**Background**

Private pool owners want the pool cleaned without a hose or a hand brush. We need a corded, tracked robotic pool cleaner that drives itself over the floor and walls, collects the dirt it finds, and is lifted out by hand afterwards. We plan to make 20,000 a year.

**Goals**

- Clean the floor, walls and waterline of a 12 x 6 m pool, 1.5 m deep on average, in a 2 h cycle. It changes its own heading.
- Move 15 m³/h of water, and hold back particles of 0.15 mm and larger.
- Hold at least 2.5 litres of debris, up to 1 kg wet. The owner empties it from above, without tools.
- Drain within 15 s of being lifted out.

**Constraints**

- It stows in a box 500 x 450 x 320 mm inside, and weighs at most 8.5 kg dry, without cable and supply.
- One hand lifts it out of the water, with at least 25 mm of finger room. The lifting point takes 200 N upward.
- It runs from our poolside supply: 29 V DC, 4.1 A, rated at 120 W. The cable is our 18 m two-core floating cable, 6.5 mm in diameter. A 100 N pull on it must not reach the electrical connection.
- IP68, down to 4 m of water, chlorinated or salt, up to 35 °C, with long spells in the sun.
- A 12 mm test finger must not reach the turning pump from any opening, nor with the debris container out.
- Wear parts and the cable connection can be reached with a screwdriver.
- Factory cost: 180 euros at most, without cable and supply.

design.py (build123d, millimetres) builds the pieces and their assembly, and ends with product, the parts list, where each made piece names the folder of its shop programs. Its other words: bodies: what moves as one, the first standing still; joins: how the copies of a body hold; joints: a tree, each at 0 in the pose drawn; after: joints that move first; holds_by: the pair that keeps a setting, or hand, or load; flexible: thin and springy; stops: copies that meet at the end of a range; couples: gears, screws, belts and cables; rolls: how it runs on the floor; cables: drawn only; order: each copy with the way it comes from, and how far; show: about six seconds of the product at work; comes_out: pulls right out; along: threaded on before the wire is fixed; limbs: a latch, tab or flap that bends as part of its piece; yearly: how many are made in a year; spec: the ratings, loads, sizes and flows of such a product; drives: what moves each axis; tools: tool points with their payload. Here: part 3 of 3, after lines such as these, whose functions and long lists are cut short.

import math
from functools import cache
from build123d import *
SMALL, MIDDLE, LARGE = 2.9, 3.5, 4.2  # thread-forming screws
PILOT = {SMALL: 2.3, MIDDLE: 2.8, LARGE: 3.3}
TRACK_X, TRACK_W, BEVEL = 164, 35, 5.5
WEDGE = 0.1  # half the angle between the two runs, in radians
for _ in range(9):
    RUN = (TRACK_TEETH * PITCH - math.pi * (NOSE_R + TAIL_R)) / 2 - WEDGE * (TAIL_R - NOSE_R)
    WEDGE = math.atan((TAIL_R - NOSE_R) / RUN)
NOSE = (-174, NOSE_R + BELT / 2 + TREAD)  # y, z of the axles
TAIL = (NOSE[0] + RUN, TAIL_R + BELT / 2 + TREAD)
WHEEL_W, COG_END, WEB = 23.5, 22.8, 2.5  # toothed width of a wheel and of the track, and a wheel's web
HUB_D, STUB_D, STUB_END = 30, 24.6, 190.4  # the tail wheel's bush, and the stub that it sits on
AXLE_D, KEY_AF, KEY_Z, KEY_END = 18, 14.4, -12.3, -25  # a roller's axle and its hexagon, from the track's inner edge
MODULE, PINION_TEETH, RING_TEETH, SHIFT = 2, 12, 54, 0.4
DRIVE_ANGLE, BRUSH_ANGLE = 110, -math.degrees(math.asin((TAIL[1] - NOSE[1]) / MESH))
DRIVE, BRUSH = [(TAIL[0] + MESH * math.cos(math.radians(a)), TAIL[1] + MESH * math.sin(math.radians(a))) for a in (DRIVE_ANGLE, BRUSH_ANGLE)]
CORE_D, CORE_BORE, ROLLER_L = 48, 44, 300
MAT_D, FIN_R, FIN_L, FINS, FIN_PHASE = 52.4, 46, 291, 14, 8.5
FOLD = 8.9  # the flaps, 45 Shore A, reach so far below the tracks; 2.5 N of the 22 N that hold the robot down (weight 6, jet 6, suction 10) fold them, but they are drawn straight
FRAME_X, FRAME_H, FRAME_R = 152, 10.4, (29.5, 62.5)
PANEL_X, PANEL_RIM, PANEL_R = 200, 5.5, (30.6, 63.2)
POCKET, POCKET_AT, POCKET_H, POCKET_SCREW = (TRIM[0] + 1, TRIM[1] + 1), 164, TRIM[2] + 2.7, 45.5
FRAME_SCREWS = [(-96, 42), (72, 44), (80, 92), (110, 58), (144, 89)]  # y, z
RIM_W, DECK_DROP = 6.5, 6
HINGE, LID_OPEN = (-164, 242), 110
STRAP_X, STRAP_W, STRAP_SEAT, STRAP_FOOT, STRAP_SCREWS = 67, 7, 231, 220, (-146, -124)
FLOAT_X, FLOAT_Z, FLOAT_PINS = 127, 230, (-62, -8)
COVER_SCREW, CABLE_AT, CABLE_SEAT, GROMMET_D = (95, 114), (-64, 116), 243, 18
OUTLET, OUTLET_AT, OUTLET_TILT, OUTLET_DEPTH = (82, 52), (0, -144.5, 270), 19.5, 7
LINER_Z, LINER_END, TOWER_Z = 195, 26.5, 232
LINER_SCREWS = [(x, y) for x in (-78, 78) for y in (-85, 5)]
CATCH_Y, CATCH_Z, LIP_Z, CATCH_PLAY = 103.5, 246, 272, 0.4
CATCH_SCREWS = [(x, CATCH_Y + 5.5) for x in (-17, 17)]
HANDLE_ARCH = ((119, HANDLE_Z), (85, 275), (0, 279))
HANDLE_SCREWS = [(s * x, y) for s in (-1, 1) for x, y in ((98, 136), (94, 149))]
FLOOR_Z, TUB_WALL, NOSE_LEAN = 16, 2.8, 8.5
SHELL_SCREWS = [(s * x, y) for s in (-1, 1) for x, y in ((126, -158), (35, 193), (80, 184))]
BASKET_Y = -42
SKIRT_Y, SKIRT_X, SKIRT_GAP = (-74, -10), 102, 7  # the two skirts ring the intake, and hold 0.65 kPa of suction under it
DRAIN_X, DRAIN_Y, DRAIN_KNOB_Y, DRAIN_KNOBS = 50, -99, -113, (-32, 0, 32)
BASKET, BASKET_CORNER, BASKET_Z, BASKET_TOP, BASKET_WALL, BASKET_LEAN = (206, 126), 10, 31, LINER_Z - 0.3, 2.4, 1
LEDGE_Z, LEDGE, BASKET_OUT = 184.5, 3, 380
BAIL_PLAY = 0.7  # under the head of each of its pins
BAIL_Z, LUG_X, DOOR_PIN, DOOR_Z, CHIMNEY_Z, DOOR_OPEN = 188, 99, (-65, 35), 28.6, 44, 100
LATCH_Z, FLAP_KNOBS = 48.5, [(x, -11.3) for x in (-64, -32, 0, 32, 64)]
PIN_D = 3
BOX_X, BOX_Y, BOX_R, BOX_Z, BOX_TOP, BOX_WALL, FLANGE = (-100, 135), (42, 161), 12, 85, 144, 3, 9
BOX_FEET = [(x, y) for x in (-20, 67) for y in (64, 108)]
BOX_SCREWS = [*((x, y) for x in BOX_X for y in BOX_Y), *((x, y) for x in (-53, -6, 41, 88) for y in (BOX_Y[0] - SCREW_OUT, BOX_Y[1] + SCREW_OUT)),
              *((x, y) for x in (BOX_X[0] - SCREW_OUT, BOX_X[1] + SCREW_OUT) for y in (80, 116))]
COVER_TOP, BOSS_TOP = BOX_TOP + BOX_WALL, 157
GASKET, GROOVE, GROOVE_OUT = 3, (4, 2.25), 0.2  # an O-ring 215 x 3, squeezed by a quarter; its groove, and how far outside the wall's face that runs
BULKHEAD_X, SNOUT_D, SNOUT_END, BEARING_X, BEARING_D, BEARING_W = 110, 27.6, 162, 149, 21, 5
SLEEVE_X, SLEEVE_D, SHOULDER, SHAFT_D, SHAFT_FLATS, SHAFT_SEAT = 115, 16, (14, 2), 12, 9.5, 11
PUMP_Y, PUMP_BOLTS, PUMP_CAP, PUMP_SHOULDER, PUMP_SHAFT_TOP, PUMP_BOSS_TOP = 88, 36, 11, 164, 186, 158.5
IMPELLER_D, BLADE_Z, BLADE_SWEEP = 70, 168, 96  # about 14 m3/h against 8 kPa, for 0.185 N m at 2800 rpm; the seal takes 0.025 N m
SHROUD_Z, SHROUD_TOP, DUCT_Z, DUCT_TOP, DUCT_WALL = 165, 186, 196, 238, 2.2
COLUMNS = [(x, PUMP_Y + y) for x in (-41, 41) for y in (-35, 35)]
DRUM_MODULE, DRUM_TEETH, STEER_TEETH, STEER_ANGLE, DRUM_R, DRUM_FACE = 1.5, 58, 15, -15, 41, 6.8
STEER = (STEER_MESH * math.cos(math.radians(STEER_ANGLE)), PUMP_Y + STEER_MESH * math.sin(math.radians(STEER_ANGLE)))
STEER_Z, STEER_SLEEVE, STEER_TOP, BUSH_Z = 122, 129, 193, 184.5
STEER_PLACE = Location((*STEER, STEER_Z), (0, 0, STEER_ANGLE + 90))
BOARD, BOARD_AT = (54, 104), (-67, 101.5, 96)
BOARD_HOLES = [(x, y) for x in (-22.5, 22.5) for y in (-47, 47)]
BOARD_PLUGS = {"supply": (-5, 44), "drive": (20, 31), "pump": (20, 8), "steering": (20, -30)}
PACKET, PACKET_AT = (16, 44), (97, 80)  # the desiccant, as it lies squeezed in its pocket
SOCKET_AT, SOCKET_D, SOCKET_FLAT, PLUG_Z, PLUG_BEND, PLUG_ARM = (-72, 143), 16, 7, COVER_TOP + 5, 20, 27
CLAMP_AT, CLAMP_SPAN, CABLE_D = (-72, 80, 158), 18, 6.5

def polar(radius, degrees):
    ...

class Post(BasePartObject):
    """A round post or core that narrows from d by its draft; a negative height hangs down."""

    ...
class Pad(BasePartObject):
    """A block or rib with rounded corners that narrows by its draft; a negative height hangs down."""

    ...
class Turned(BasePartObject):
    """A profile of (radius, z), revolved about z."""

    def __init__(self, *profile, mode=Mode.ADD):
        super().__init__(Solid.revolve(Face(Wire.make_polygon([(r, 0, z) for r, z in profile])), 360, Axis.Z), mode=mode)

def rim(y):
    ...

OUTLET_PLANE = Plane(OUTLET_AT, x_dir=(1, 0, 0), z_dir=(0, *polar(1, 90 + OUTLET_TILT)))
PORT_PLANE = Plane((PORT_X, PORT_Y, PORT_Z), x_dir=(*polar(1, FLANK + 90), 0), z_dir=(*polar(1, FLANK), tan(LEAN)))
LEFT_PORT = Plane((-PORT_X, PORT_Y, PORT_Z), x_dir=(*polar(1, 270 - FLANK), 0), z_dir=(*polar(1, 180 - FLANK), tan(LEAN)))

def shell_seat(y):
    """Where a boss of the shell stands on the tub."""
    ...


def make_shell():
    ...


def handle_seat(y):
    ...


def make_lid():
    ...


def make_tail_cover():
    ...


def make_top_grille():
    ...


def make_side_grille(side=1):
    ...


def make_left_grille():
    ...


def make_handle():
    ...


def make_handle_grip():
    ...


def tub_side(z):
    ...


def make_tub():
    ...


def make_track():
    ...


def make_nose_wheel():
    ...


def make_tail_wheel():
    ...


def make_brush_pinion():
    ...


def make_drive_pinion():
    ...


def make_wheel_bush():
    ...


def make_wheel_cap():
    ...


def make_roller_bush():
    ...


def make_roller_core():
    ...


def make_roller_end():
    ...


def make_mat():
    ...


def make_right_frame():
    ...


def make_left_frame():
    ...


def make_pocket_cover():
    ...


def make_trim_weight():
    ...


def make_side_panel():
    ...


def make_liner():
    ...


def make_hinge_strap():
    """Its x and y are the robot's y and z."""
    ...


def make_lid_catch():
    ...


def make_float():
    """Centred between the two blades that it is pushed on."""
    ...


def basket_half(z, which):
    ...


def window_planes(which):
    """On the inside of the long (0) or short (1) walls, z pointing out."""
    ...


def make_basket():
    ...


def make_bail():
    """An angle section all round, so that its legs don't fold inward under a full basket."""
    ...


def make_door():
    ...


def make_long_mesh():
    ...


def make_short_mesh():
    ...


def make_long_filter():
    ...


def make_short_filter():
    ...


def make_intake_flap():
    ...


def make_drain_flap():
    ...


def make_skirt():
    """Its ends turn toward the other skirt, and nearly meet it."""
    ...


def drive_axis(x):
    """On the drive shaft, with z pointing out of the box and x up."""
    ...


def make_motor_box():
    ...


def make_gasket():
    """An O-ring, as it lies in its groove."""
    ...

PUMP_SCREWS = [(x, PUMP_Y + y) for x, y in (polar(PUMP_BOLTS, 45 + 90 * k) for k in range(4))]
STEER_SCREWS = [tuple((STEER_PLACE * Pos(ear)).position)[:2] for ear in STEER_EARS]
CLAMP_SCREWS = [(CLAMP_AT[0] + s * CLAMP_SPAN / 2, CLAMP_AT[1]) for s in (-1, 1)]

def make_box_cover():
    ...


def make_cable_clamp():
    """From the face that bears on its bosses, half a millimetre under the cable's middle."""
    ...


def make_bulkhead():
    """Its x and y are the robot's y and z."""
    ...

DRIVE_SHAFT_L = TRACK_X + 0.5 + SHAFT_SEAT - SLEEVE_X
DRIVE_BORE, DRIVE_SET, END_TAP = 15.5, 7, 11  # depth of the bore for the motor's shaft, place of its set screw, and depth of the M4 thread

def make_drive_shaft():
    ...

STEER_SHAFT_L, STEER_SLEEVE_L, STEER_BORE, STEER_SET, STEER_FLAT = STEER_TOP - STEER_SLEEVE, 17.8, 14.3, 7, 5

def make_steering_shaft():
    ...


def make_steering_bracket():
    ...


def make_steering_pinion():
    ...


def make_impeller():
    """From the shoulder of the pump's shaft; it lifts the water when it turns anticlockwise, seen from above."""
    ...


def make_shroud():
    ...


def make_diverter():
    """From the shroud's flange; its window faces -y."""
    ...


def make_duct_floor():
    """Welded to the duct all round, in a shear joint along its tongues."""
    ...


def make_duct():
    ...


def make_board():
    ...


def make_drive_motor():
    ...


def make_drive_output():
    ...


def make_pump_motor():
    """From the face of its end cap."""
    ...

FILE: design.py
def make_pump_rotor():
    shoulder, top = PUMP_SHOULDER - BOX_TOP, PUMP_SHAFT_TOP - BOX_TOP
    with BuildPart() as shaft:
        Turned((0, -8), (4, -8), (4, shoulder - 1), (3.5, shoulder), (3, shoulder), (3, top - 0.4), (2.6, top), (1.5, top), (1.5, top - 8), (0, top - 8))
        with Locations((4.5, 0, top)):
            Box(4, 8, 2 * (top - shoulder), mode=Mode.SUBTRACT)
    return shaft.part


def make_steering_motor():
    with BuildPart() as motor:
        with Locations((0, -7)):
            Turned((0, 0), (18.5, 0), (18.5, -24), (17.25, -24), (17.25, -54.8), (5, -54.8), (5, -57.3), (16.25, -57.3), (16.25, -58.9), (7, -58.9), (7, -67.8), (0, -67.8))
            with PolarLocations(15.5, 6, 30):
                Cylinder(1.5, 6, mode=Mode.SUBTRACT)
            with Locations((0, -11, -60.8)):
                Box(15, 6, 7)
        Post(12, 6, 0)
        Cylinder(3.03, 12, mode=Mode.SUBTRACT)
    return motor.part


def make_steering_output():
    with BuildPart() as shaft:
        Turned((0, -5.9), (3, -5.9), (3, 20.5), (2.5, 21), (0, 21))
        with Locations((0, 5.5, 15)):
            Box(6, 6, 12, mode=Mode.SUBTRACT)
    return shaft.part


def make_seal(shaft, outer):
    """A seal 7 wide with two lips and grease between them; its dry side is on z = 0."""
    r, room = shaft / 2, (outer - shaft) / 2
    ring = [(r + a * room, z) for a, z in ((0.93, 0), (1, 0.7), (1, 6.3), (0.93, 7), (0.76, 7), (0.72, 2))]
    with BuildPart() as seal:
        Turned(*ring, *((r + a, z) for a, z in ((2.1, 2), (1.75, 3), (2.8, 4.6), (2.1, 6.6), (1.6, 6.6), (0, 5), (1.2, 2.4), (1.2, 1.6), (0, 0.6), (0.6, 0))))
    return seal.part


def make_steering_bush():
    """From the face under its flange."""
    with BuildPart() as bush:
        Turned((3.03, -7), (3.7, -7), (4, -6.5), (4, 0), (6, 0), (6, 1), (3.3, 1), (3.03, 0.7))
    return bush.part


def make_bearing_ring(inner, outer):
    with BuildPart() as ring:
        Turned((inner / 2, 0), (outer / 2, 0), (outer / 2, BEARING_W), (inner / 2, BEARING_W))
    return ring.part


def make_socket():
    """From the face of its flange, which has a groove for an O-ring 18 x 2; the water presses it on to the cover."""
    r = SOCKET_D / 2
    with BuildPart() as socket:
        Turned((0, -11), (r - 0.6, -11), (r, -10.4), (r, 0), (8.8, 0), (8.8, 1.5), (11.45, 1.5), (11.45, 0), (13, 0), (13, 4), (r, 4), (r, 14.4), (r - 0.6, 15), (6, 15), (6, 5), (0, 5))
        with Locations((SOCKET_FLAT + 1, 0, -5.5)):
            Box(2, SOCKET_D, 11, mode=Mode.SUBTRACT)
        with Locations((-2.5, 0, -13), (2.5, 0, -13)):
            Cylinder(0.9, 4)
    return socket.part


def make_socket_seal():
    with BuildPart() as ring:
        Torus(10, 1)
    return ring.part


def make_socket_nut():
    with BuildPart() as nut:
        with BuildSketch():
            RegularPolygon(11, 6, major_radius=False)
            Circle(SOCKET_D / 2, mode=Mode.SUBTRACT)
        extrude(amount=5)
    return nut.part


def make_plug():
    """Moulded on to the cable, with a captive nut; the cable leaves toward -x."""
    with BuildPart() as plug:
        Turned((0, 0.4), (5.4, 0.4), (5.85, 1), (5.85, 10), (SOCKET_D / 2, 10), (SOCKET_D / 2, 0), (11, 0), (11, 11.5), (8, 11.5), (8, PLUG_BEND), (0, PLUG_BEND))
        with Locations(Location((0, 0, PLUG_BEND), (0, -90, 0))):
            Sphere(7.9)
            Turned((0, 0), (7.8, 0), (7.8, 14), (5, PLUG_ARM), (CABLE_D / 2, PLUG_ARM), (CABLE_D / 2, 15), (0, 15))
    return plug.part


def make_grommet():
    """Slit down one side, so that it goes on the cable last; the slit is shut as fitted."""
    bore, r = CABLE_D / 2 + 0.05, GROMMET_D / 2
    with BuildPart() as grommet:
        Turned((bore, -3.5), (r + 1.4, -3.5), (r + 2.5, -2.4), (r + 2.5, -1.5), (r, -1.5), (r, 0), (r + 2.5, 0), (r + 2.5, 1.6), (r + 1, 3), (bore, 3))
    return grommet.part


def make_desiccant():
    with BuildPart() as packet:
        Pad(*PACKET, 6, 2, 0)
        fillet(packet.edges().group_by(Axis.Z)[-1], 1.8)
    return packet.part


def make_screw(d, length):
    """A cross-recessed pan head screw: thread-forming with a point, or ISO 7045."""
    head, high = {SMALL: (5.5, 2.4), MIDDLE: (6.6, 2.9), LARGE: (8, 3.5), 3: (5.6, 2.4), 4: (8, 3.1)}[d]
    tip, point = (0.1 * d, 0.8 * d) if d in PILOT else (0.38 * d, 0.12 * d)
    with BuildPart() as screw:
        Turned((0, -length), (tip, -length), (d / 2, point - length), (d / 2, 0), (head / 2, 0), (head / 2, high / 2), (head / 3, high), (0, high))
        with Locations((0, 0, high)):
            with PolarLocations(0, 2, 0, 180):
                Box(0.52 * head, 0.13 * head, high, mode=Mode.SUBTRACT)
    return screw.part


def make_set_screw(d, length):
    with BuildPart() as screw:
        Turned((0, -length), (0.38 * d, -length), (d / 2, 0.12 * d - length), (d / 2, 0), (0, 0))
        with BuildSketch():
            RegularPolygon(d / 4, 6, major_radius=False)
        extrude(amount=-1.5, mode=Mode.SUBTRACT)
    return screw.part


def make_pin(length):
    """Its half-length grooves bite into the piece that holds it, and are left out"""
    with BuildPart() as pin:
        Post(PIN_D, length, 0)
        chamfer(pin.edges(), 0.3)
    return pin.part


def make_headed_pin(length):
    """From the face under its head; its grooves are left out"""
    with BuildPart() as pin:
        Turned((0, -length), (PIN_D / 2 - 0.3, -length), (PIN_D / 2, 0.8 - length), (PIN_D / 2, 0), (2.6, 0), (2.4, 0.9), (1.5, 1.6), (0, 1.8))
    return pin.part


# Places
SIDES = (1, -1)
LINE = math.degrees(WEDGE)
DRIVE_TURN, BRUSH_TURN = ((angle + (LINE - angle) * RING_TEETH / PINION_TEETH) % (360 / PINION_TEETH) + 90 for angle in (DRIVE_ANGLE, BRUSH_ANGLE))
STEER_TURN = (STEER_ANGLE + 180 + (180 + STEER_ANGLE * DRUM_TEETH) / STEER_TEETH) % (360 / STEER_TEETH) - 120
ROLLERS = ((NOSE, LINE), (BRUSH, BRUSH_TURN))
STAND = Pos(0, 0, FOLD)  # the tips of the unbent flaps touch the floor
IN_BASKET = Pos(0, BASKET_Y)
UNDER = Rot(180, 0, 0)


def flank(side, x, axle=NOSE, turn=LINE):
    """On an axle at x, with z pointing away from the robot."""
    return Plane((side * x, *axle), x_dir=(0, *polar(1, turn)), z_dir=(side, 0, 0)).location


def on_steering(z):
    return Location((*STEER, z), (0, 0, STEER_TURN))


def on_board(plug, z=0):
    return [BOARD_AT[0] + BOARD_PLUGS[plug][0], BOARD_AT[1] + BOARD_PLUGS[plug][1], BOARD_AT[2] + 1.6 + z]


def copies(name, *numbers):
    return [f"{name}-{k}" for k in numbers]


def first(name, count):
    return copies(name, *range(1, count + 1))


if __name__ == "__main__":
    track, nose_wheel, tail_wheel, brush_pinion = make_track(), make_nose_wheel(), make_tail_wheel(), make_brush_pinion()
    wheel_bush, wheel_cap, roller_bush, side_panel = make_wheel_bush(), make_wheel_cap(), make_roller_bush(), make_side_panel()
    roller_core, roller_end, mat = make_roller_core(), make_roller_end(), make_mat()
    pocket_cover, trim_weight, foam, strap = make_pocket_cover(), make_trim_weight(), make_float(), make_hinge_strap()
    long_filter, short_filter, long_mesh, short_mesh = make_long_filter(), make_short_filter(), make_long_mesh(), make_short_mesh()
    drain_flap, skirt, bail_pin, door_pin, hinge_pin = make_drain_flap(), make_skirt(), make_headed_pin(10), make_pin(10), make_pin(16)
    small, middle, large, foot_screw = make_screw(SMALL, 9.5), make_screw(MIDDLE, 13), make_screw(LARGE, 16), make_screw(LARGE, 13)
    pump_screw, duct_screw, m3x8, m3x5 = make_screw(MIDDLE, 22), make_screw(MIDDLE, 50), make_screw(3, 8), make_screw(3, 5)
    strap_screw, pocket_screw = make_screw(SMALL, 19), make_screw(MIDDLE, 9.5)
    assembly = Compound(children=[
        STAND * make_tub(),  # Tub-1
        STAND * make_shell(),  # Shell-1
        STAND * make_lid(),  # Lid-1
        STAND * make_liner(),  # Liner-1
        STAND * make_tail_cover(),  # Tail cover-1
        STAND * make_handle(),  # Handle-1
        STAND * make_handle_grip(),  # Handle grip-1
        STAND * OUTLET_PLANE.location * Pos(0, 0, -OUTLET_DEPTH) * make_top_grille(),  # Top grille-1
        STAND * PORT_PLANE.location * make_side_grille(),  # Right grille-1
        STAND * LEFT_PORT.location * make_left_grille(),  # Left grille-1
        *[STAND * Pos(s * STRAP_X, 0) * Plane.YZ.location * strap for s in SIDES],  # Hinge strap
        STAND * make_lid_catch(),  # Lid catch-1
        *[STAND * Location((s * FLOAT_X, sum(FLOAT_PINS) / 2, FLOAT_Z), (0, 0, 90 - s * 90)) * foam for s in SIDES],  # Float
        STAND * Plane.YZ.location * make_right_frame(),  # Right frame-1
        STAND * Plane.YZ.location * make_left_frame(),  # Left frame-1
        *[STAND * flank(s, FRAME_X + 2.5) * Pos(POCKET_AT, 0) * trim_weight for s in SIDES],  # Trim weight
        *[STAND * flank(s, FRAME_X + POCKET_H) * Pos(POCKET_AT, 0) * pocket_cover for s in SIDES],  # Pocket cover
        *[STAND * flank(s, PANEL_X) * side_panel for s in SIDES],  # Side panel
        *[STAND * flank(s, TRACK_X) * track for s in SIDES],  # Track
        *[STAND * flank(s, TRACK_X) * nose_wheel for s in SIDES],  # Nose wheel
        *[STAND * flank(s, TRACK_X, TAIL) * tail_wheel for s in SIDES],  # Tail wheel
        *[STAND * flank(s, TRACK_X, TAIL) * wheel_bush for s in SIDES],  # Wheel bush
        *[STAND * flank(s, STUB_END, TAIL) * wheel_cap for s in SIDES],  # Wheel cap
        *[STAND * flank(s, TRACK_X, BRUSH, BRUSH_TURN) * brush_pinion for s in SIDES],  # Brush pinion
        STAND * flank(1, TRACK_X + 0.5, DRIVE, DRIVE_TURN) * make_drive_pinion(),  # Drive pinion-1
        *[STAND * flank(s, TRACK_X, *roller) * roller_bush for roller in ROLLERS for s in SIDES],  # Roller bush
        *[STAND * flank(s, TRACK_X, *roller) * roller_end for roller in ROLLERS for s in SIDES],  # Roller end
        *[STAND * flank(1, 0, *roller) * roller_core for roller in ROLLERS],  # Roller core
        *[STAND * flank(1, 0, axle, 180 - FIN_PHASE - 180 / FINS) * mat for axle, _ in ROLLERS],  # Brush mat
        *[STAND * Location((0, y, FLOOR_Z), (0, 0, turn)) * skirt for y, turn in zip(SKIRT_Y, (0, 180))],  # Skirt
        *[STAND * Pos(s * DRAIN_X, DRAIN_KNOB_Y, FLOOR_Z) * drain_flap for s in SIDES],  # Drain flap
        STAND * IN_BASKET * make_basket(),  # Basket-1
        STAND * IN_BASKET * make_bail(),  # Bail-1
        STAND * IN_BASKET * make_door(),  # Door-1
        STAND * IN_BASKET * Pos(0, 0, CHIMNEY_Z) * UNDER * make_intake_flap(),  # Intake flap-1
        *[STAND * IN_BASKET * place * long_filter for place in window_planes(0)],  # Long filter
        *[STAND * IN_BASKET * place * long_mesh for place in window_planes(0)],  # Long mesh
        *[STAND * IN_BASKET * place * short_filter for place in window_planes(1)],  # Short filter
        *[STAND * IN_BASKET * place * short_mesh for place in window_planes(1)],  # Short mesh
        STAND * make_motor_box(),  # Motor box-1
        STAND * Pos(0, 0, BOX_TOP - GROOVE[1] / 2) * make_gasket(),  # Gasket-1
        STAND * make_box_cover(),  # Box cover-1
        STAND * Pos(BULKHEAD_X, 0) * Plane.YZ.location * make_bulkhead(),  # Bulkhead-1
        STAND * drive_axis(BULKHEAD_X) * make_drive_motor(),  # Drive motor-1
        STAND * flank(1, BULKHEAD_X, DRIVE, DRIVE_TURN) * make_drive_output(),  # Drive output-1
        STAND * flank(1, SLEEVE_X, DRIVE, DRIVE_TURN) * make_drive_shaft(),  # Drive shaft-1
        STAND * drive_axis(BEARING_X) * make_bearing_ring(SHAFT_D, 14.9),  # Bearing inner ring-1
        STAND * drive_axis(BEARING_X) * make_bearing_ring(15.1, BEARING_D),  # Bearing outer ring-1
        STAND * drive_axis(SNOUT_END - 7.5) * make_seal(12, 22),  # Drive seal-1
        STAND * Pos(0, PUMP_Y, BOX_TOP) * make_pump_motor(),  # Pump motor-1
        STAND * Pos(0, PUMP_Y, BOX_TOP) * make_pump_rotor(),  # Pump rotor-1
        STAND * Pos(0, PUMP_Y, BOSS_TOP - 9.5) * make_seal(8, 22),  # Pump seal-1
        STAND * Pos(0, PUMP_Y, PUMP_SHOULDER) * make_impeller(),  # Impeller-1
        STAND * Pos(0, PUMP_Y, SHROUD_TOP) * make_shroud(),  # Shroud-1
        STAND * Pos(0, PUMP_Y, SHROUD_TOP) * make_diverter(),  # Diverter-1
        STAND * make_duct_floor(),  # Duct floor-1
        STAND * make_duct(),  # Duct-1
        STAND * STEER_PLACE * make_steering_motor(),  # Steering motor-1
        STAND * STEER_PLACE * make_steering_bracket(),  # Steering bracket-1
        STAND * on_steering(STEER_Z) * make_steering_output(),  # Steering output-1
        STAND * on_steering(STEER_SLEEVE) * make_steering_shaft(),  # Steering shaft-1
        STAND * on_steering(SHROUD_TOP) * make_steering_pinion(),  # Steering pinion-1
        STAND * Pos(*STEER, BOSS_TOP - 9.5) * make_seal(6, 16),  # Steering seal-1
        STAND * Pos(*STEER, BUSH_Z) * make_steering_bush(),  # Steering bush-1
        STAND * Pos(BOARD_AT) * make_board(),  # Board-1
        STAND * Pos(*PACKET_AT, BOX_Z + BOX_WALL) * make_desiccant(),  # Desiccant-1
        STAND * Pos(*SOCKET_AT, COVER_TOP) * make_socket(),  # Socket-1
        STAND * Pos(*SOCKET_AT, COVER_TOP + 0.75) * make_socket_seal(),  # Socket seal-1
        STAND * Pos(*SOCKET_AT, BOX_TOP - 5) * make_socket_nut(),  # Socket nut-1
        STAND * Pos(*SOCKET_AT, PLUG_Z) * make_plug(),  # Plug-1
        STAND * Pos(CLAMP_AT) * Pos(0, 0, -0.5) * make_cable_clamp(),  # Cable clamp-1
        STAND * Pos(*CABLE_AT, CABLE_SEAT) * make_grommet(),  # Grommet-1
        *[STAND * flank(s, STRAP_X + STRAP_W / 2 - 16, HINGE) * hinge_pin for s in SIDES],  # Hinge pin
        *[STAND * IN_BASKET * flank(s, LUG_X - 8.4, DOOR_PIN) * door_pin for s in SIDES],  # Door pin
        *[STAND * IN_BASKET * flank(s, BASKET[0] / 2 + LEDGE + BAIL_PLAY, (0, BAIL_Z)) * bail_pin for s in SIDES],  # Bail pin
        *[STAND * flank(-s, TUB_WALL + 0.05 - tub_side(z), (y, z)) * large for s in SIDES for y, z in FRAME_SCREWS],  # Frame screw
        *[STAND * flank(s, TRACK_X + KEY_END + 2.5, axle) * large for axle, _ in ROLLERS for s in SIDES],  # Axle screw
        *[STAND * flank(s, STUB_END - 1.5, TAIL) * large for s in SIDES],  # Cap screw
        *[STAND * Pos(x, y, handle_seat(y)) * UNDER * large for x, y in HANDLE_SCREWS],  # Handle screw
        *[STAND * Pos(x, y, FLOOR_Z) * UNDER * foot_screw for x, y in BOX_FEET],  # Foot screw
        *[STAND * Pos(x, y, shell_seat(y) - 2.5) * UNDER * middle for x, y in SHELL_SCREWS],  # Shell screw
        *[STAND * Pos(s * COVER_SCREW[0], COVER_SCREW[1], rim(COVER_SCREW[1]) - DECK_DROP + 2.2) * middle for s in SIDES],  # Tail screw

        *[STAND * Pos(x, y, TOWER_Z - 2.4) * UNDER * middle for x, y in LINER_SCREWS],  # Liner screw
        *[STAND * flank(s, FRAME_X + POCKET_H + 2.2) * Pos(POCKET_AT + k * POCKET_SCREW, 0) * pocket_screw for s in SIDES for k in SIDES],  # Pocket screw
        *[STAND * Pos(x, y, COVER_TOP) * middle for x, y in BOX_SCREWS],  # Box screw
        *[STAND * Pos(x, y, STEER_Z) * UNDER * middle for x, y in STEER_SCREWS],  # Bracket screw
        *[STAND * Pos(x, y, CLAMP_AT[2] + 2.5) * middle for x, y in CLAMP_SCREWS],  # Clamp screw
        *[STAND * Pos(x, y, BOX_TOP - PUMP_CAP) * UNDER * pump_screw for x, y in PUMP_SCREWS],  # Pump screw
        *[STAND * Pos(x, y, DUCT_Z + 2.4) * duct_screw for x, y in COLUMNS],  # Duct screw
        *[STAND * Pos(s * STRAP_X, y, STRAP_FOOT) * UNDER * strap_screw for s in SIDES for y in STRAP_SCREWS],  # Strap screw
        *[STAND * Pos(x, y, CATCH_Z) * UNDER * small for x, y in CATCH_SCREWS],  # Catch screw
        *[STAND * Pos(BOARD_AT) * Pos(x, y, 1.6) * small for x, y in BOARD_HOLES],  # Board screw
        *[STAND * drive_axis(BULKHEAD_X + 3) * Pos(polar(14, 45 + 90 * k)) * m3x8 for k in range(4)],  # Drive motor screw
        *[STAND * STEER_PLACE * Pos(0, -7, 2.4) * Pos(polar(15.5, 30 + 120 * k)) * m3x5 for k in range(3)],  # Steering motor screw
        STAND * Pos(0, PUMP_Y, PUMP_SHAFT_TOP + 2.4) * m3x8,  # Impeller screw-1
        STAND * drive_axis(SLEEVE_X + DRIVE_SHAFT_L + WEB) * make_screw(4, 10),  # Pinion screw-1
        STAND * flank(1, SLEEVE_X + DRIVE_SET, DRIVE, DRIVE_TURN) * Location((SLEEVE_D / 2, 0, 0), (0, 90, 0)) * make_set_screw(4, 5),  # Drive set screw-1
        STAND * on_steering(STEER_SLEEVE + STEER_SET) * Location((0, 6.5, 0), (-90, 0, 0)) * make_set_screw(3, 4),  # Steering set screw-1
    ])

WHITE, GREY, PALE, DARK, BLACK = "#f4f4f6 plastic", "#b4b7bd plastic", "#cfcfd3 plastic", "#3a3c46 plastic", "black plastic"
MADE = {  # name: material, finish; nothing that runs is nylon, which would swell in water
    "Tub": ("ABS", "#4a4a56 plastic"),  # smoked, and a little translucent
    "Shell": ("ASA", WHITE), "Lid": ("ASA", WHITE), "Liner": ("ABS", GREY), "Tail cover": ("ASA", WHITE),
    "Handle": ("ASA", GREY), "Handle grip": ("ASA", GREY), "Top grille": ("ASA", GREY), "Right grille": ("ASA", PALE), "Left grille": ("ASA", PALE),
    "Hinge strap": ("acetal (POM)", WHITE), "Lid catch": ("acetal (POM)", GREY), "Float": ("foam", WHITE), "Trim weight": ("stainless steel 316", "stainless steel"),
    "Right frame": ("ABS", DARK), "Left frame": ("ABS", DARK), "Pocket cover": ("ABS", DARK), "Side panel": ("ASA", WHITE), "Track": ("TPU", GREY),
    "Nose wheel": ("acetal (POM)", DARK), "Tail wheel": ("acetal (POM)", GREY), "Wheel bush": ("HDPE", WHITE), "Wheel cap": ("acetal (POM)", GREY),
    "Brush pinion": ("acetal (POM)", WHITE), "Drive pinion": ("acetal (POM)", WHITE), "Roller bush": ("HDPE", WHITE), "Roller end": ("PVC", DARK),
    "Roller core": ("PVC", DARK), "Brush mat": ("TPE", "#c2c1c5 plastic"),
    "Skirt": ("rubber EPDM", "black rubber"), "Drain flap": ("rubber EPDM", "black rubber"), "Intake flap": ("rubber EPDM", "black rubber"),
    "Basket": ("PP", WHITE), "Bail": ("acetal (POM)", GREY), "Door": ("PP", WHITE), "Long filter": ("PP", BLACK), "Short filter": ("PP", BLACK),
    "Long mesh": ("fabric", "white fabric"), "Short mesh": ("fabric", "white fabric"),
    "Motor box": ("PP-GF30", BLACK), "Box cover": ("PP-GF30", BLACK), "Bulkhead": ("PP-GF30", BLACK),
    "Drive shaft": ("stainless steel 316", "stainless steel"), "Steering shaft": ("stainless steel 316", "stainless steel"),
    "Impeller": ("PP-GF30", BLACK), "Shroud": ("PP-GF30", BLACK), "Diverter": ("acetal (POM)", WHITE), "Duct floor": ("PP", BLACK), "Duct": ("PP", BLACK),
    "Steering bracket": ("PP-GF30", BLACK), "Steering pinion": ("acetal (POM)", WHITE), "Cable clamp": ("PP-GF30", BLACK), "Board": ("FR4", "green"),
}
FASTENERS = {  # all of A4 stainless steel; the metric ones go in with thread-locking compound
    "TAPPING 4.2x16": ("Frame screw", "Axle screw", "Cap screw", "Handle screw"), "TAPPING 4.2x13": ("Foot screw",),
    "TAPPING 3.5x13": ("Shell screw", "Tail screw", "Liner screw", "Box screw", "Bracket screw", "Clamp screw"),
    "TAPPING 3.5x9.5": ("Pocket screw",), "TAPPING 3.5x22": ("Pump screw",), "TAPPING 3.5x50": ("Duct screw",), "TAPPING 2.9x19": ("Strap screw",), "TAPPING 2.9x9.5": ("Catch screw", "Board screw"),
    "ISO7045 M3x8": ("Drive motor screw", "Impeller screw"), "ISO7045 M3x5": ("Steering motor screw",), "ISO7045 M4x10": ("Pinion screw",),
    "ISO4026 M4x5": ("Drive set screw",), "ISO4026 M3x4": ("Steering set screw",),
}
PINS = {"Hinge pin": (16, 0.9), "Door pin": (10, 0.6)}  # length, grams
DRIVE_MOTOR = "brushed DC motor with 51:1 planetary gearbox, 24 V 24 W, 110 rpm, 1.5 N m"
PUMP_MOTOR = "brushed DC pump motor 62 mm, 24 V 80 W, 2800 rpm, stainless shaft with a ground, hard-chromed seal track"
STEERING_MOTOR = "gear motor 37 mm, 24 V, 100 rpm, 0.35 N m, encoder"
SOCKET = "underwater panel socket M16, 2 pins, potted, front mount, 60 V, 10 A, IP68 to 10 m"


def thread(d, pitch, start, end, male=False):
    return {"male": male, "d": d, "pitch": pitch, "from": list(start), "to": list(end)}


def seal(size, grams):
    return {"bought": f"rotary shaft seal {size}, twin lip, for 5 bar, nbr, stainless spring, packed with grease", "material": "rubber NBR", "finish": "black rubber", "grams": grams}


def stood(x, y, z):
    return [x, y, z + FOLD]


def hinge(name, at, axis, on="frame", **more):
    return {"name": name, "type": "hinge", "on": on, "moves": name, "at": stood(*at), "axis": list(axis), **more}


def put(names, way=None, travel=60, **more):
    return {"put": [names] if isinstance(names, str) else names, **({"from": list(way), "travel": travel} if way else {}), **more}


def both(name, travel=60, start=1):
    """The right and the left copy, each from its own side."""
    return [put(f"{name}-{start}", RIGHT, travel), put(f"{name}-{start + 1}", LEFT, travel)]


def lead(d, finish, *points):
    return {"d": d, "finish": finish, "through": [["frame", stood(*at), list(way)] for at, way in points]}


RIGHT, LEFT, UP, DOWN, FRONT, BACK = (1, 0, 0), (-1, 0, 0), (0, 0, 1), (0, 0, -1), (0, -1, 0), (0, 1, 0)
OUT_OF_ROBOT = {"lid": LID_OPEN, "basket": BASKET_OUT}
SET_WAY = (*polar(1, STEER_TURN + 90), 0)


def roller_steps(name, k):
    return {"group": name, "steps": [put(f"Roller core-{k}"), put(f"Brush mat-{k}", RIGHT, ROLLER_L), *both("Roller end", 30, 2 * k - 1)]}


FILTERS = (("Long", 1, BACK), ("Long", 2, FRONT), ("Short", 1, RIGHT), ("Short", 2, LEFT))


product = {
    "name": "Tracked robotic pool cleaner",
    "yearly": 20000,
    "pieces": {
        **{name: {"folder": name.lower().replace(" ", "_"), "material": material, "finish": finish} for name, (material, finish) in MADE.items()},
        **{name: {"bought": size, "material": "stainless steel 316", "finish": "stainless steel"} for size, names in FASTENERS.items() for name in names},
        **{name: {"bought": f"half-length grooved pin 3 x {length}, A4, ISO 8741", "material": "stainless steel 316", "finish": "stainless steel", "grams": grams} for name, (length, grams) in PINS.items()},
        "Bail pin": {"bought": "round head grooved pin 3 x 10, A4, ISO 8746", "material": "stainless steel 316", "finish": "stainless steel", "grams": 0.7},
        "Drive motor": {"bought": DRIVE_MOTOR, "material": "steel and zinc", "finish": "zinc steel", "grams": 397, "threads": [thread(3, 0.5, (*polar(14, 45 + 90 * k), 0), (*polar(14, 45 + 90 * k), -7)) for k in range(4)]},
        "Drive output": {"bought": DRIVE_MOTOR, "material": "steel C45", "finish": "steel", "grams": 11},
        "Pump motor": {"bought": PUMP_MOTOR, "material": "steel", "finish": "zinc steel", "grams": 1085},
        "Pump rotor": {"bought": PUMP_MOTOR, "material": "stainless steel 316", "finish": "stainless steel", "grams": 15, "threads": [thread(3, 0.5, (0, 0, PUMP_SHAFT_TOP - BOX_TOP), (0, 0, PUMP_SHAFT_TOP - BOX_TOP - 8))]},
        "Steering motor": {"bought": STEERING_MOTOR, "material": "steel", "finish": "zinc steel", "grams": 170, "threads": [thread(3, 0.5, (x, y - 7, 0), (x, y - 7, -3)) for x, y in (polar(15.5, 30 + 60 * k) for k in range(6))]},
        "Steering output": {"bought": STEERING_MOTOR, "material": "steel", "finish": "steel", "grams": 7},
        "Bearing inner ring": {"bought": "BEARING 6801"}, "Bearing outer ring": {"bought": "BEARING 6801"},
        "Drive seal": seal("12 x 22 x 7", 4.5), "Pump seal": seal("8 x 22 x 7", 5.1), "Steering seal": seal("6 x 16 x 7", 2.7),
        "Steering bush": {"bought": "flanged plain bush 6 x 8 x 8, polymer, for use under water", "material": "acetal (POM)", "finish": WHITE, "grams": 0.3},
        "Gasket": {"bought": "O-ring 215 x 3, EPDM, 60 Shore A", "material": "rubber EPDM", "finish": "black rubber", "grams": 5.6},
        "Socket": {"bought": SOCKET, "material": "PBT-GF30", "finish": BLACK, "grams": 9, "threads": [thread(SOCKET_D, 1.5, (0, 0, 0), (0, 0, -11), True), thread(SOCKET_D, 1, (0, 0, 4), (0, 0, 15), True)]},
        "Socket seal": {"bought": "ORING 18x2", "material": "rubber EPDM", "finish": "black rubber"},
        "Socket nut": {"bought": "panel nut M16 x 1.5, plastic", "material": "PBT-GF30", "finish": BLACK, "grams": 1.6, "threads": [thread(SOCKET_D, 1.5, (0, 0, 0), (0, 0, 5))]},
        "Plug": {"bought": "underwater plug M16, 2 pins, angled, moulded on to the floating cable, 60 V, 10 A, IP68 to 10 m", "material": "PBT-GF30", "finish": BLACK, "grams": 14, "threads": [thread(SOCKET_D, 1, (0, 0, 0), (0, 0, 10))]},
        "Grommet": {"bought": "slit rubber grommet for an 18 mm hole, 18 x 6.6, 1.5 mm panel", "material": "rubber", "finish": "black rubber", "grams": 2.4, "flexible": True},
        "Desiccant": {"bought": "silica gel packet 3 g", "material": "paper", "finish": "white paper", "grams": 3},
    },
    "bodies": {
        "frame": ["Tub-1"],
        "drive": ["Drive output-1", "Drive shaft-1", "Drive set screw-1", "Bearing inner ring-1", "Drive pinion-1", "Pinion screw-1"],
        "right wheel": ["Tail wheel-1"],
        "left wheel": ["Tail wheel-2"],
        "roller": ["Roller core-1", "Brush mat-1", *first("Nose wheel", 2), *copies("Roller end", 1, 2), *copies("Axle screw", 1, 2)],
        "brush": ["Roller core-2", "Brush mat-2", *first("Brush pinion", 2), *copies("Roller end", 3, 4), *copies("Axle screw", 3, 4)],
        "impeller": ["Pump rotor-1", "Impeller-1", "Impeller screw-1"],
        "steering": ["Steering output-1", "Steering shaft-1", "Steering set screw-1", "Steering pinion-1"],
        "diverter": ["Diverter-1"],
        "lid": ["Lid-1", "Liner-1", "Top grille-1", *first("Liner screw", 4)],
        "basket": ["Basket-1", *(f"{size} {part}-{k}" for size in ("Long", "Short") for part in ("filter", "mesh") for k in (1, 2))],
        "bail": ["Bail-1", *first("Bail pin", 2)],
        "door": ["Door-1", "Intake flap-1", *first("Door pin", 2)],
    },
    "joins": [
        ["Right grille-1", "Shell-1", "snap"], ["Left grille-1", "Shell-1", "snap"],
        ["Side panel-1", "Right frame-1", "snap"], ["Side panel-2", "Left frame-1", "snap"],
        # The bushes are push fits that need not grip, since the wheels shut them in
        *[[f"Roller bush-{k}", ("Left frame-1", "Right frame-1")[k % 2], "press"] for k in range(1, 5)],
        *[[f"Roller end-{k}", f"Roller core-{(k + 1) // 2}", "glue"] for k in range(1, 5)],
        *[join for k in (1, 2) for join in (  # the mat is stretched on to its core
            [f"Brush mat-{k}", f"Roller core-{k}", "press"], [f"Float-{k}", "Shell-1", "press"], [f"Skirt-{k}", "Tub-1", "snap"], [f"Drain flap-{k}", "Tub-1", "snap"],
            [f"Hinge pin-{k}", f"Hinge strap-{k}", "press"], [f"Door pin-{k}", "Door-1", "press"], [f"Bail pin-{k}", "Bail-1", "press"],
            [f"Long filter-{k}", f"Long mesh-{k}", "overmould"], [f"Short filter-{k}", f"Short mesh-{k}", "overmould"],
            [f"Long filter-{k}", "Basket-1", "snap"], [f"Short filter-{k}", "Basket-1", "snap"])],
        ["Duct floor-1", "Duct-1", "weld"], ["Steering bush-1", "Box cover-1", "press"],
        ["Intake flap-1", "Door-1", "snap"], ["Grommet-1", "Tail cover-1", "snap"],
        ["Bearing outer ring-1", "Motor box-1", "press"], ["Bearing inner ring-1", "Drive shaft-1", "press"],
        ["Drive seal-1", "Motor box-1", "press"], ["Pump seal-1", "Box cover-1", "press"], ["Steering seal-1", "Box cover-1", "press"],
        ["Steering pinion-1", "Steering shaft-1", "press"],  # a push fit: the flat drives it, and the duct's floor keeps it on
        ["Desiccant-1", "Motor box-1", "press"],
    ],
    "joints": [
        hinge("drive", (BEARING_X, *DRIVE), RIGHT),
        hinge("right wheel", (TRACK_X + WHEEL_W / 2, *TAIL), RIGHT),
        hinge("left wheel", (-TRACK_X - WHEEL_W / 2, *TAIL), RIGHT),
        hinge("brush", (0, *BRUSH), RIGHT),
        hinge("roller", (0, *NOSE), RIGHT),
        hinge("impeller", (0, PUMP_Y, BLADE_Z), UP),
        hinge("diverter", (0, PUMP_Y, DUCT_Z), UP, range=[-90, 90]),
        hinge("steering", (*STEER, STEER_Z), UP),
        hinge("lid", (0, *HINGE), RIGHT, range=[0, LID_OPEN], after={"lid catch": 7}, holds_by="hand"),
        {"name": "basket", "type": "slide", "on": "frame", "moves": "basket", "at": stood(0, BASKET_Y, BASKET_Z), "axis": list(UP), "range": [0, BASKET_OUT], "comes_out": True, "holds_by": "hand", "after": {"lid catch": 7, "lid": LID_OPEN}},
        hinge("bail", (0, BASKET_Y, BAIL_Z), LEFT, "basket", range=[0, 180], after={"lid catch": 7, "lid": LID_OPEN}, holds_by="hand"),
        hinge("door", (0, BASKET_Y + DOOR_PIN[0], DOOR_PIN[1]), LEFT, "basket", range=[0, DOOR_OPEN], after={"lid catch": 7, **OUT_OF_ROBOT, "door catch": 7}, holds_by=["Door-1", "Basket-1"]),
    ],
    "limbs": [
        {"name": "lid catch", "of": "Lid catch-1", "box": [[-13, CATCH_Y - 5, CATCH_Z + 2.5], [13, CATCH_Y + 8, 280]], "at": stood(0, CATCH_Y, CATCH_Z + 2.5), "axis": list(LEFT), "range": [0, 7]},
        {"name": "door catch", "of": "Door-1", "box": [[-10, 60, BASKET_Z + 0.2], [10, 68, 55]], "at": stood(0, BASKET_Y + basket_half(LATCH_Z, 1) + 2.6, BASKET_Z + 0.2), "axis": list(LEFT), "range": [0, 7]},
    ],
    "stops": [
        {"joint": "lid", "at": 0, "between": ["Lid-1", "Shell-1"]}, {"joint": "lid", "at": LID_OPEN, "between": ["Liner-1", "Shell-1"]},
        {"joint": "basket", "at": 0, "between": ["Basket-1", "Tub-1"]},
        {"joint": "bail", "at": 0, "between": ["Bail-1", "Basket-1"]}, {"joint": "bail", "at": 180, "between": ["Bail-1", "Basket-1"]},
        {"joint": "door", "at": 0, "between": ["Door-1", "Basket-1"]}, {"joint": "door", "at": DOOR_OPEN, "between": ["Door-1", "Basket-1"]},
    ],
    "couples": [
        {"follows": "right wheel", "drive": "drive", "ratio": PINION_TEETH / RING_TEETH, "between": ["Tail wheel-1", "Drive pinion-1"]},
        {"follows": "brush", "drive": "right wheel", "ratio": RING_TEETH / PINION_TEETH, "between": ["Brush pinion-1", "Tail wheel-1"]},
        {"follows": "left wheel", "drive": "brush", "ratio": PINION_TEETH / RING_TEETH, "between": ["Tail wheel-2", "Brush pinion-2"]},
        {"follows": "roller", "drive": "right wheel", "between": ["Nose wheel-1", "Tail wheel-1"], "belt": "Track-1"},
        {"follows": "roller", "drive": "left wheel", "between": ["Nose wheel-2", "Tail wheel-2"], "belt": "Track-2"},
        {"follows": "steering", "drive": "diverter", "ratio": -DRUM_TEETH / STEER_TEETH, "between": ["Steering pinion-1", "Diverter-1"]},
    ],
    # The wheels don't touch the floor: they run inside the tracks, which do
    "rolls": {"along": list(FRONT), "wheels": [["right wheel", "Tail wheel-1"], ["left wheel", "Tail wheel-2"]], "driven_by": "right wheel"},
    "drives": [
        {"joint": "drive", "by": ["Drive motor-1", "Drive output-1"], "rated": 1.5, "peak": 3, "speed": 660},
        {"joint": "impeller", "by": ["Pump motor-1", "Pump rotor-1"], "rated": 0.21, "peak": 0.35, "speed": 16800},
        {"joint": "diverter", "by": ["Steering motor-1", "Steering output-1"], "rated": 1.2, "peak": 1.7, "speed": 150},
    ],
    "tools": [{"on": "Basket-1", "at": stood(0, BASKET_Y, 100), "payload_kg": 1}],
    # Supply rails. 29 V, 4.1 A: from the poolside supply, whose button cuts all drives, by the floating cable, its moulded plug and a 5 A fuse.
    # 3.3 V, 50 mA: from a regulator on the board, for controller, motion sensor and encoder.
    # Pump motor, 24 V by pulses at 2 kHz, 3.2 A: a transistor with shunt and freewheel diode, by the pump leads.
    # Drive motor, 24 V by pulses, 1 A, limited to 2 A: an H-bridge with a shunt, by the drive leads.
    # Steering motor, 0.3 A, limited to 0.43 A, and its encoder: a second H-bridge and two inputs, by two wires and a four-core lead.
    # Cleaning takes 100 W with the cable's loss. The controller reads both shunts: it starts the pump on a ramp, turns it down while the drive is at its peak
    # so that the supply never gives over 4 A, and reverses or stops a drive that stays blocked for a second.
    "cables": [
        # The floating cable loops from its plug to the clamp. It is 18 m long, and only its first 0.8 m is drawn
        lead(CABLE_D, "#2f8fb5 rubber", ((SOCKET_AT[0] - 15, SOCKET_AT[1], PLUG_Z + PLUG_BEND), LEFT), ((SOCKET_AT[0] - PLUG_ARM - 1, SOCKET_AT[1], PLUG_Z + PLUG_BEND), LEFT),
             ((-126, 117, 162), (0, -1, -0.3)), ((-126, 92, CLAMP_AT[2]), FRONT), ((-126, 66, CLAMP_AT[2]), FRONT), ((-99, 39, CLAMP_AT[2]), RIGHT),
             ((CLAMP_AT[0], CLAMP_AT[1] - 14, CLAMP_AT[2]), BACK), ((CLAMP_AT[0], CLAMP_AT[1] + 11, CLAMP_AT[2]), BACK), ((-68, CABLE_AT[1], 186), (0.1, 0, 1)),
             ((*CABLE_AT, CABLE_SEAT - 6), UP), ((*CABLE_AT, CABLE_SEAT + 13), UP), ((CABLE_AT[0], 142, 282), BACK), ((CABLE_AT[0], 165, 282), BACK),
             ((CABLE_AT[0], 212, 225), (0, 1, -3)), ((CABLE_AT[0], 240, 60), DOWN), ((CABLE_AT[0], 290, CABLE_D / 2 - FOLD), BACK)),
        # The supply and pump leads are 180 to 210 long and lie in loops over the board, so that they are plugged while the cover is held 110 above the box.
        *[lead(1.8, colour, ((SOCKET_AT[0] + s * 2.5, SOCKET_AT[1], COVER_TOP - 15), DOWN), ((-88 + s, 124, 120 + s), FRONT), ((-91 + s, 68, 123 + s), FRONT), ((-81.5, 58 + s, 123 + s), RIGHT),
               ((-72 - s, 68, 122 + s), BACK), ((-72 + s * 2, 132, 119), BACK), ((on_board("supply")[0] + s * 2, *on_board("supply")[1:]), DOWN)) for s, colour in ((-1, "red rubber"), (1, "black rubber"))],
        *[lead(1.5, colour, ((on_board("drive")[0], on_board("drive")[1] + s * 1.25, on_board("drive")[2]), UP), ((-35, on_board("drive")[1] + s * 3, 118), RIGHT), ((BULKHEAD_X - 102.5, DRIVE[0] + s * 11.8, DRIVE[1]), RIGHT))
          for s, colour in ((1, "red rubber"), (-1, "black rubber"))],
        *[lead(1.8, colour, ((on_board("pump")[0], on_board("pump")[1] + s * 2, on_board("pump")[2]), UP), ((-47, 124, 124 + s), BACK), ((-55, 133, 126 + s), LEFT), ((-63, 124, 128 + s), FRONT),
               ((-63, 62, 128 + s), FRONT), ((-55, 54, 128 + s), RIGHT), ((-47, 62, 126 + s), BACK), ((-45, PUMP_Y + s * 6 - 9, 126 + s), BACK), ((-36, PUMP_Y + s * 6, BOX_TOP - 18), RIGHT))
          for s, colour in ((1, "red rubber"), (-1, "black rubber"))],
        *[lead(d, colour, ((on_board("steering")[0], on_board("steering")[1] + plug, on_board("steering")[2]), UP), ((-37, 64 + k, 114), (1, -0.6, 0)), ((-27, 59 + k, 100), DOWN), ((-24, 59 + k, 52), DOWN),
               ((-10, 56.5 + k, 38), RIGHT), ((55, 64 + k, 38), RIGHT), (tuple((STEER_PLACE * Pos(plug, -18, -64.3)).position), UP))
          for d, colour, plug, k in ((2.4, "grey rubber", -2, -1.5), (1.1, "red rubber", 3, 0.5), (1.1, "black rubber", 5, 1.8))],
    ],
    "order": [
        put("Tub-1"), put(first("Skirt", 2) + first("Drain flap", 2), DOWN, 20),
        put("Right frame-1", RIGHT), put("Left frame-1", LEFT), put(first("Frame screw", 5), LEFT, 20), put(copies("Frame screw", 6, 7, 8, 9, 10), RIGHT, 20),
        *both("Roller bush"), *both("Roller bush", start=3), *both("Wheel bush"), *both("Trim weight"), *both("Pocket cover"),
        put(copies("Pocket screw", 1, 2), RIGHT, 20), put(copies("Pocket screw", 3, 4), LEFT, 20),
        {"group": "drive motor", "steps": [put(["Drive motor-1", "Drive output-1"]), put("Bulkhead-1", RIGHT, 30), put(first("Drive motor screw", 4), RIGHT, 20)]},
        {"group": "steering gear", "steps": [put(["Steering motor-1", "Steering output-1"]), put("Steering bracket-1", UP, 30), put(first("Steering motor screw", 3), UP, 30),
                                             put("Steering shaft-1", UP, 20), put("Steering set screw-1", SET_WAY, 10)]},
        {"group": "socket", "steps": [put("Socket-1"), put("Socket seal-1", DOWN, 20)]},
        {"group": "cover", "steps": [put("Box cover-1"), put(["Pump seal-1", "Steering seal-1"], DOWN, 30), put("Steering bush-1", UP, 15), put("@socket", UP, 30), put("Socket nut-1", DOWN, 15),
                                     put(["Pump motor-1", "Pump rotor-1"], DOWN, 50), put(first("Pump screw", 4), DOWN, 20), put("@steering gear", DOWN, 75), put(first("Bracket screw", 2), DOWN, 15)]},
        {"group": "motor unit", "steps": [
            put("Motor box-1"), put("@drive motor", UP, 70), put("Drive shaft-1", RIGHT), put("Drive set screw-1", UP, 35), put(["Bearing inner ring-1", "Bearing outer ring-1"], RIGHT, 35), put("Drive seal-1", RIGHT, 30),
            put(["Board-1", "Desiccant-1", "Gasket-1"], UP), put(first("Board screw", 4), UP), put("@cover", UP, 110), put(first("Box screw", len(BOX_SCREWS)), UP, 20),
            put("Impeller-1", UP, 30), put("Impeller screw-1", UP, 15), put("Shroud-1", UP, 45), put("Diverter-1", UP, 15), put("Steering pinion-1", UP, 15)]},
        put("@motor unit", path=[[-33.5, 0, 0], [0, 0, 180]]), put(first("Foot screw", 4), DOWN, 20),
        put("Plug-1", UP, 80), put("Cable clamp-1", UP, 30), put(first("Clamp screw", 2), UP, 30),
        {"group": "duct", "steps": [put("Duct floor-1"), put("Duct-1", UP, 40)]}, put("@duct", UP, 80), put(first("Duct screw", 4), UP),
        {"group": "door", "steps": [put("Door-1"), put("Intake flap-1", UP, 20)]},
        *({"group": f"{size} panel {k}", "steps": [put(f"{size} mesh-{k}"), put(f"{size} filter-{k}", way, 10)]} for size, k, way in FILTERS),
        {"group": "basket", "steps": [
            put("Basket-1"), *(put(f"@{size} panel {k}", path=[[-8 * v for v in way], [0, 0, 160]]) for size, k, way in FILTERS),
            put("@door", DOWN, 30), *both("Door pin", 14), put("Bail-1", UP, 20), *both("Bail pin", 14)]},
        put("@basket", UP, 260),
        {"group": "handle", "steps": [put("Handle-1"), put("Handle grip-1", DOWN, 50)]},
        {"group": "top", "steps": [
            put("Shell-1"), put(first("Float", 2), DOWN, 100),
            put("@handle", UP, 30), put(first("Handle screw", 4), DOWN, 20), put(first("Hinge strap", 2), DOWN, 80), put(first("Strap screw", 4), DOWN, 20),
            put("Liner-1", DOWN, 130), put("Hinge pin-1", LEFT, 20), put("Hinge pin-2", RIGHT, 20), put("Top grille-1", UP, 20), put("Lid-1", UP, 50), put(first("Liner screw", 4), DOWN, 50)]},
        put("@top", UP, 170), put(first("Shell screw", len(SHELL_SCREWS)), DOWN, 20),
        # Tail cover, side grilles and duct come off again from outside and above, and lay impeller, cable clamp and plug open.
        put("Right grille-1", tuple(PORT_PLANE.z_dir), 50), put("Left grille-1", tuple(LEFT_PORT.z_dir), 50),
        {"group": "tail cover", "steps": [put("Tail cover-1"), put("Lid catch-1", DOWN, 40), put(first("Catch screw", 2), DOWN, 20)]},
        put("@tail cover", UP, 50), put(first("Tail screw", 2), UP, 30), put("Grommet-1", UP, 30),  # the cover is slid on from the cable's far end
        roller_steps("nose roller", 1), put("@nose roller", (0, -1, -1), 100), *both("Nose wheel"), *both("Axle screw"),
        roller_steps("tail brush", 2), put("@tail brush", DOWN, 100), *both("Brush pinion"), *both("Axle screw", start=3),
        put("Drive pinion-1", RIGHT), put("Pinion screw-1", RIGHT, 20), *both("Tail wheel"), *both("Wheel cap"), *both("Cap screw"),
        put(first("Track", 2), in_place="wound"),  # closed loops, stretched over the wheels' flanges as the wheels are turned
        *both("Side panel"),
    ],
    "show": [
        {"move": {"drive": 810, "impeller": 2880}, "seconds": 1.6, "steady": True},
        {"move": {"drive": 0, "impeller": 5040, "diverter": 90}, "seconds": 1.2, "steady": True},
        {"move": {"lid catch": 7}, "seconds": 0.2},
        {"move": {"lid": LID_OPEN, "diverter": 0}, "seconds": 1},
        {"move": {"bail": 90}, "seconds": 0.4},
        {"move": {"basket": BASKET_OUT}, "seconds": 1},
        {"move": {"door catch": 7}, "seconds": 0.2},
        {"move": {"door": 70}, "seconds": 0.4},
    ],
    "spec": {"size": [440, 400, 290], "grams": 7500, "volts": 29, "watts": 120, "ip": 68, "loads": [{"on": "Handle-1", "newtons": 200, "way": list(UP), "at": stood(0, 166, HANDLE_ARCH[2][1])}]},
}
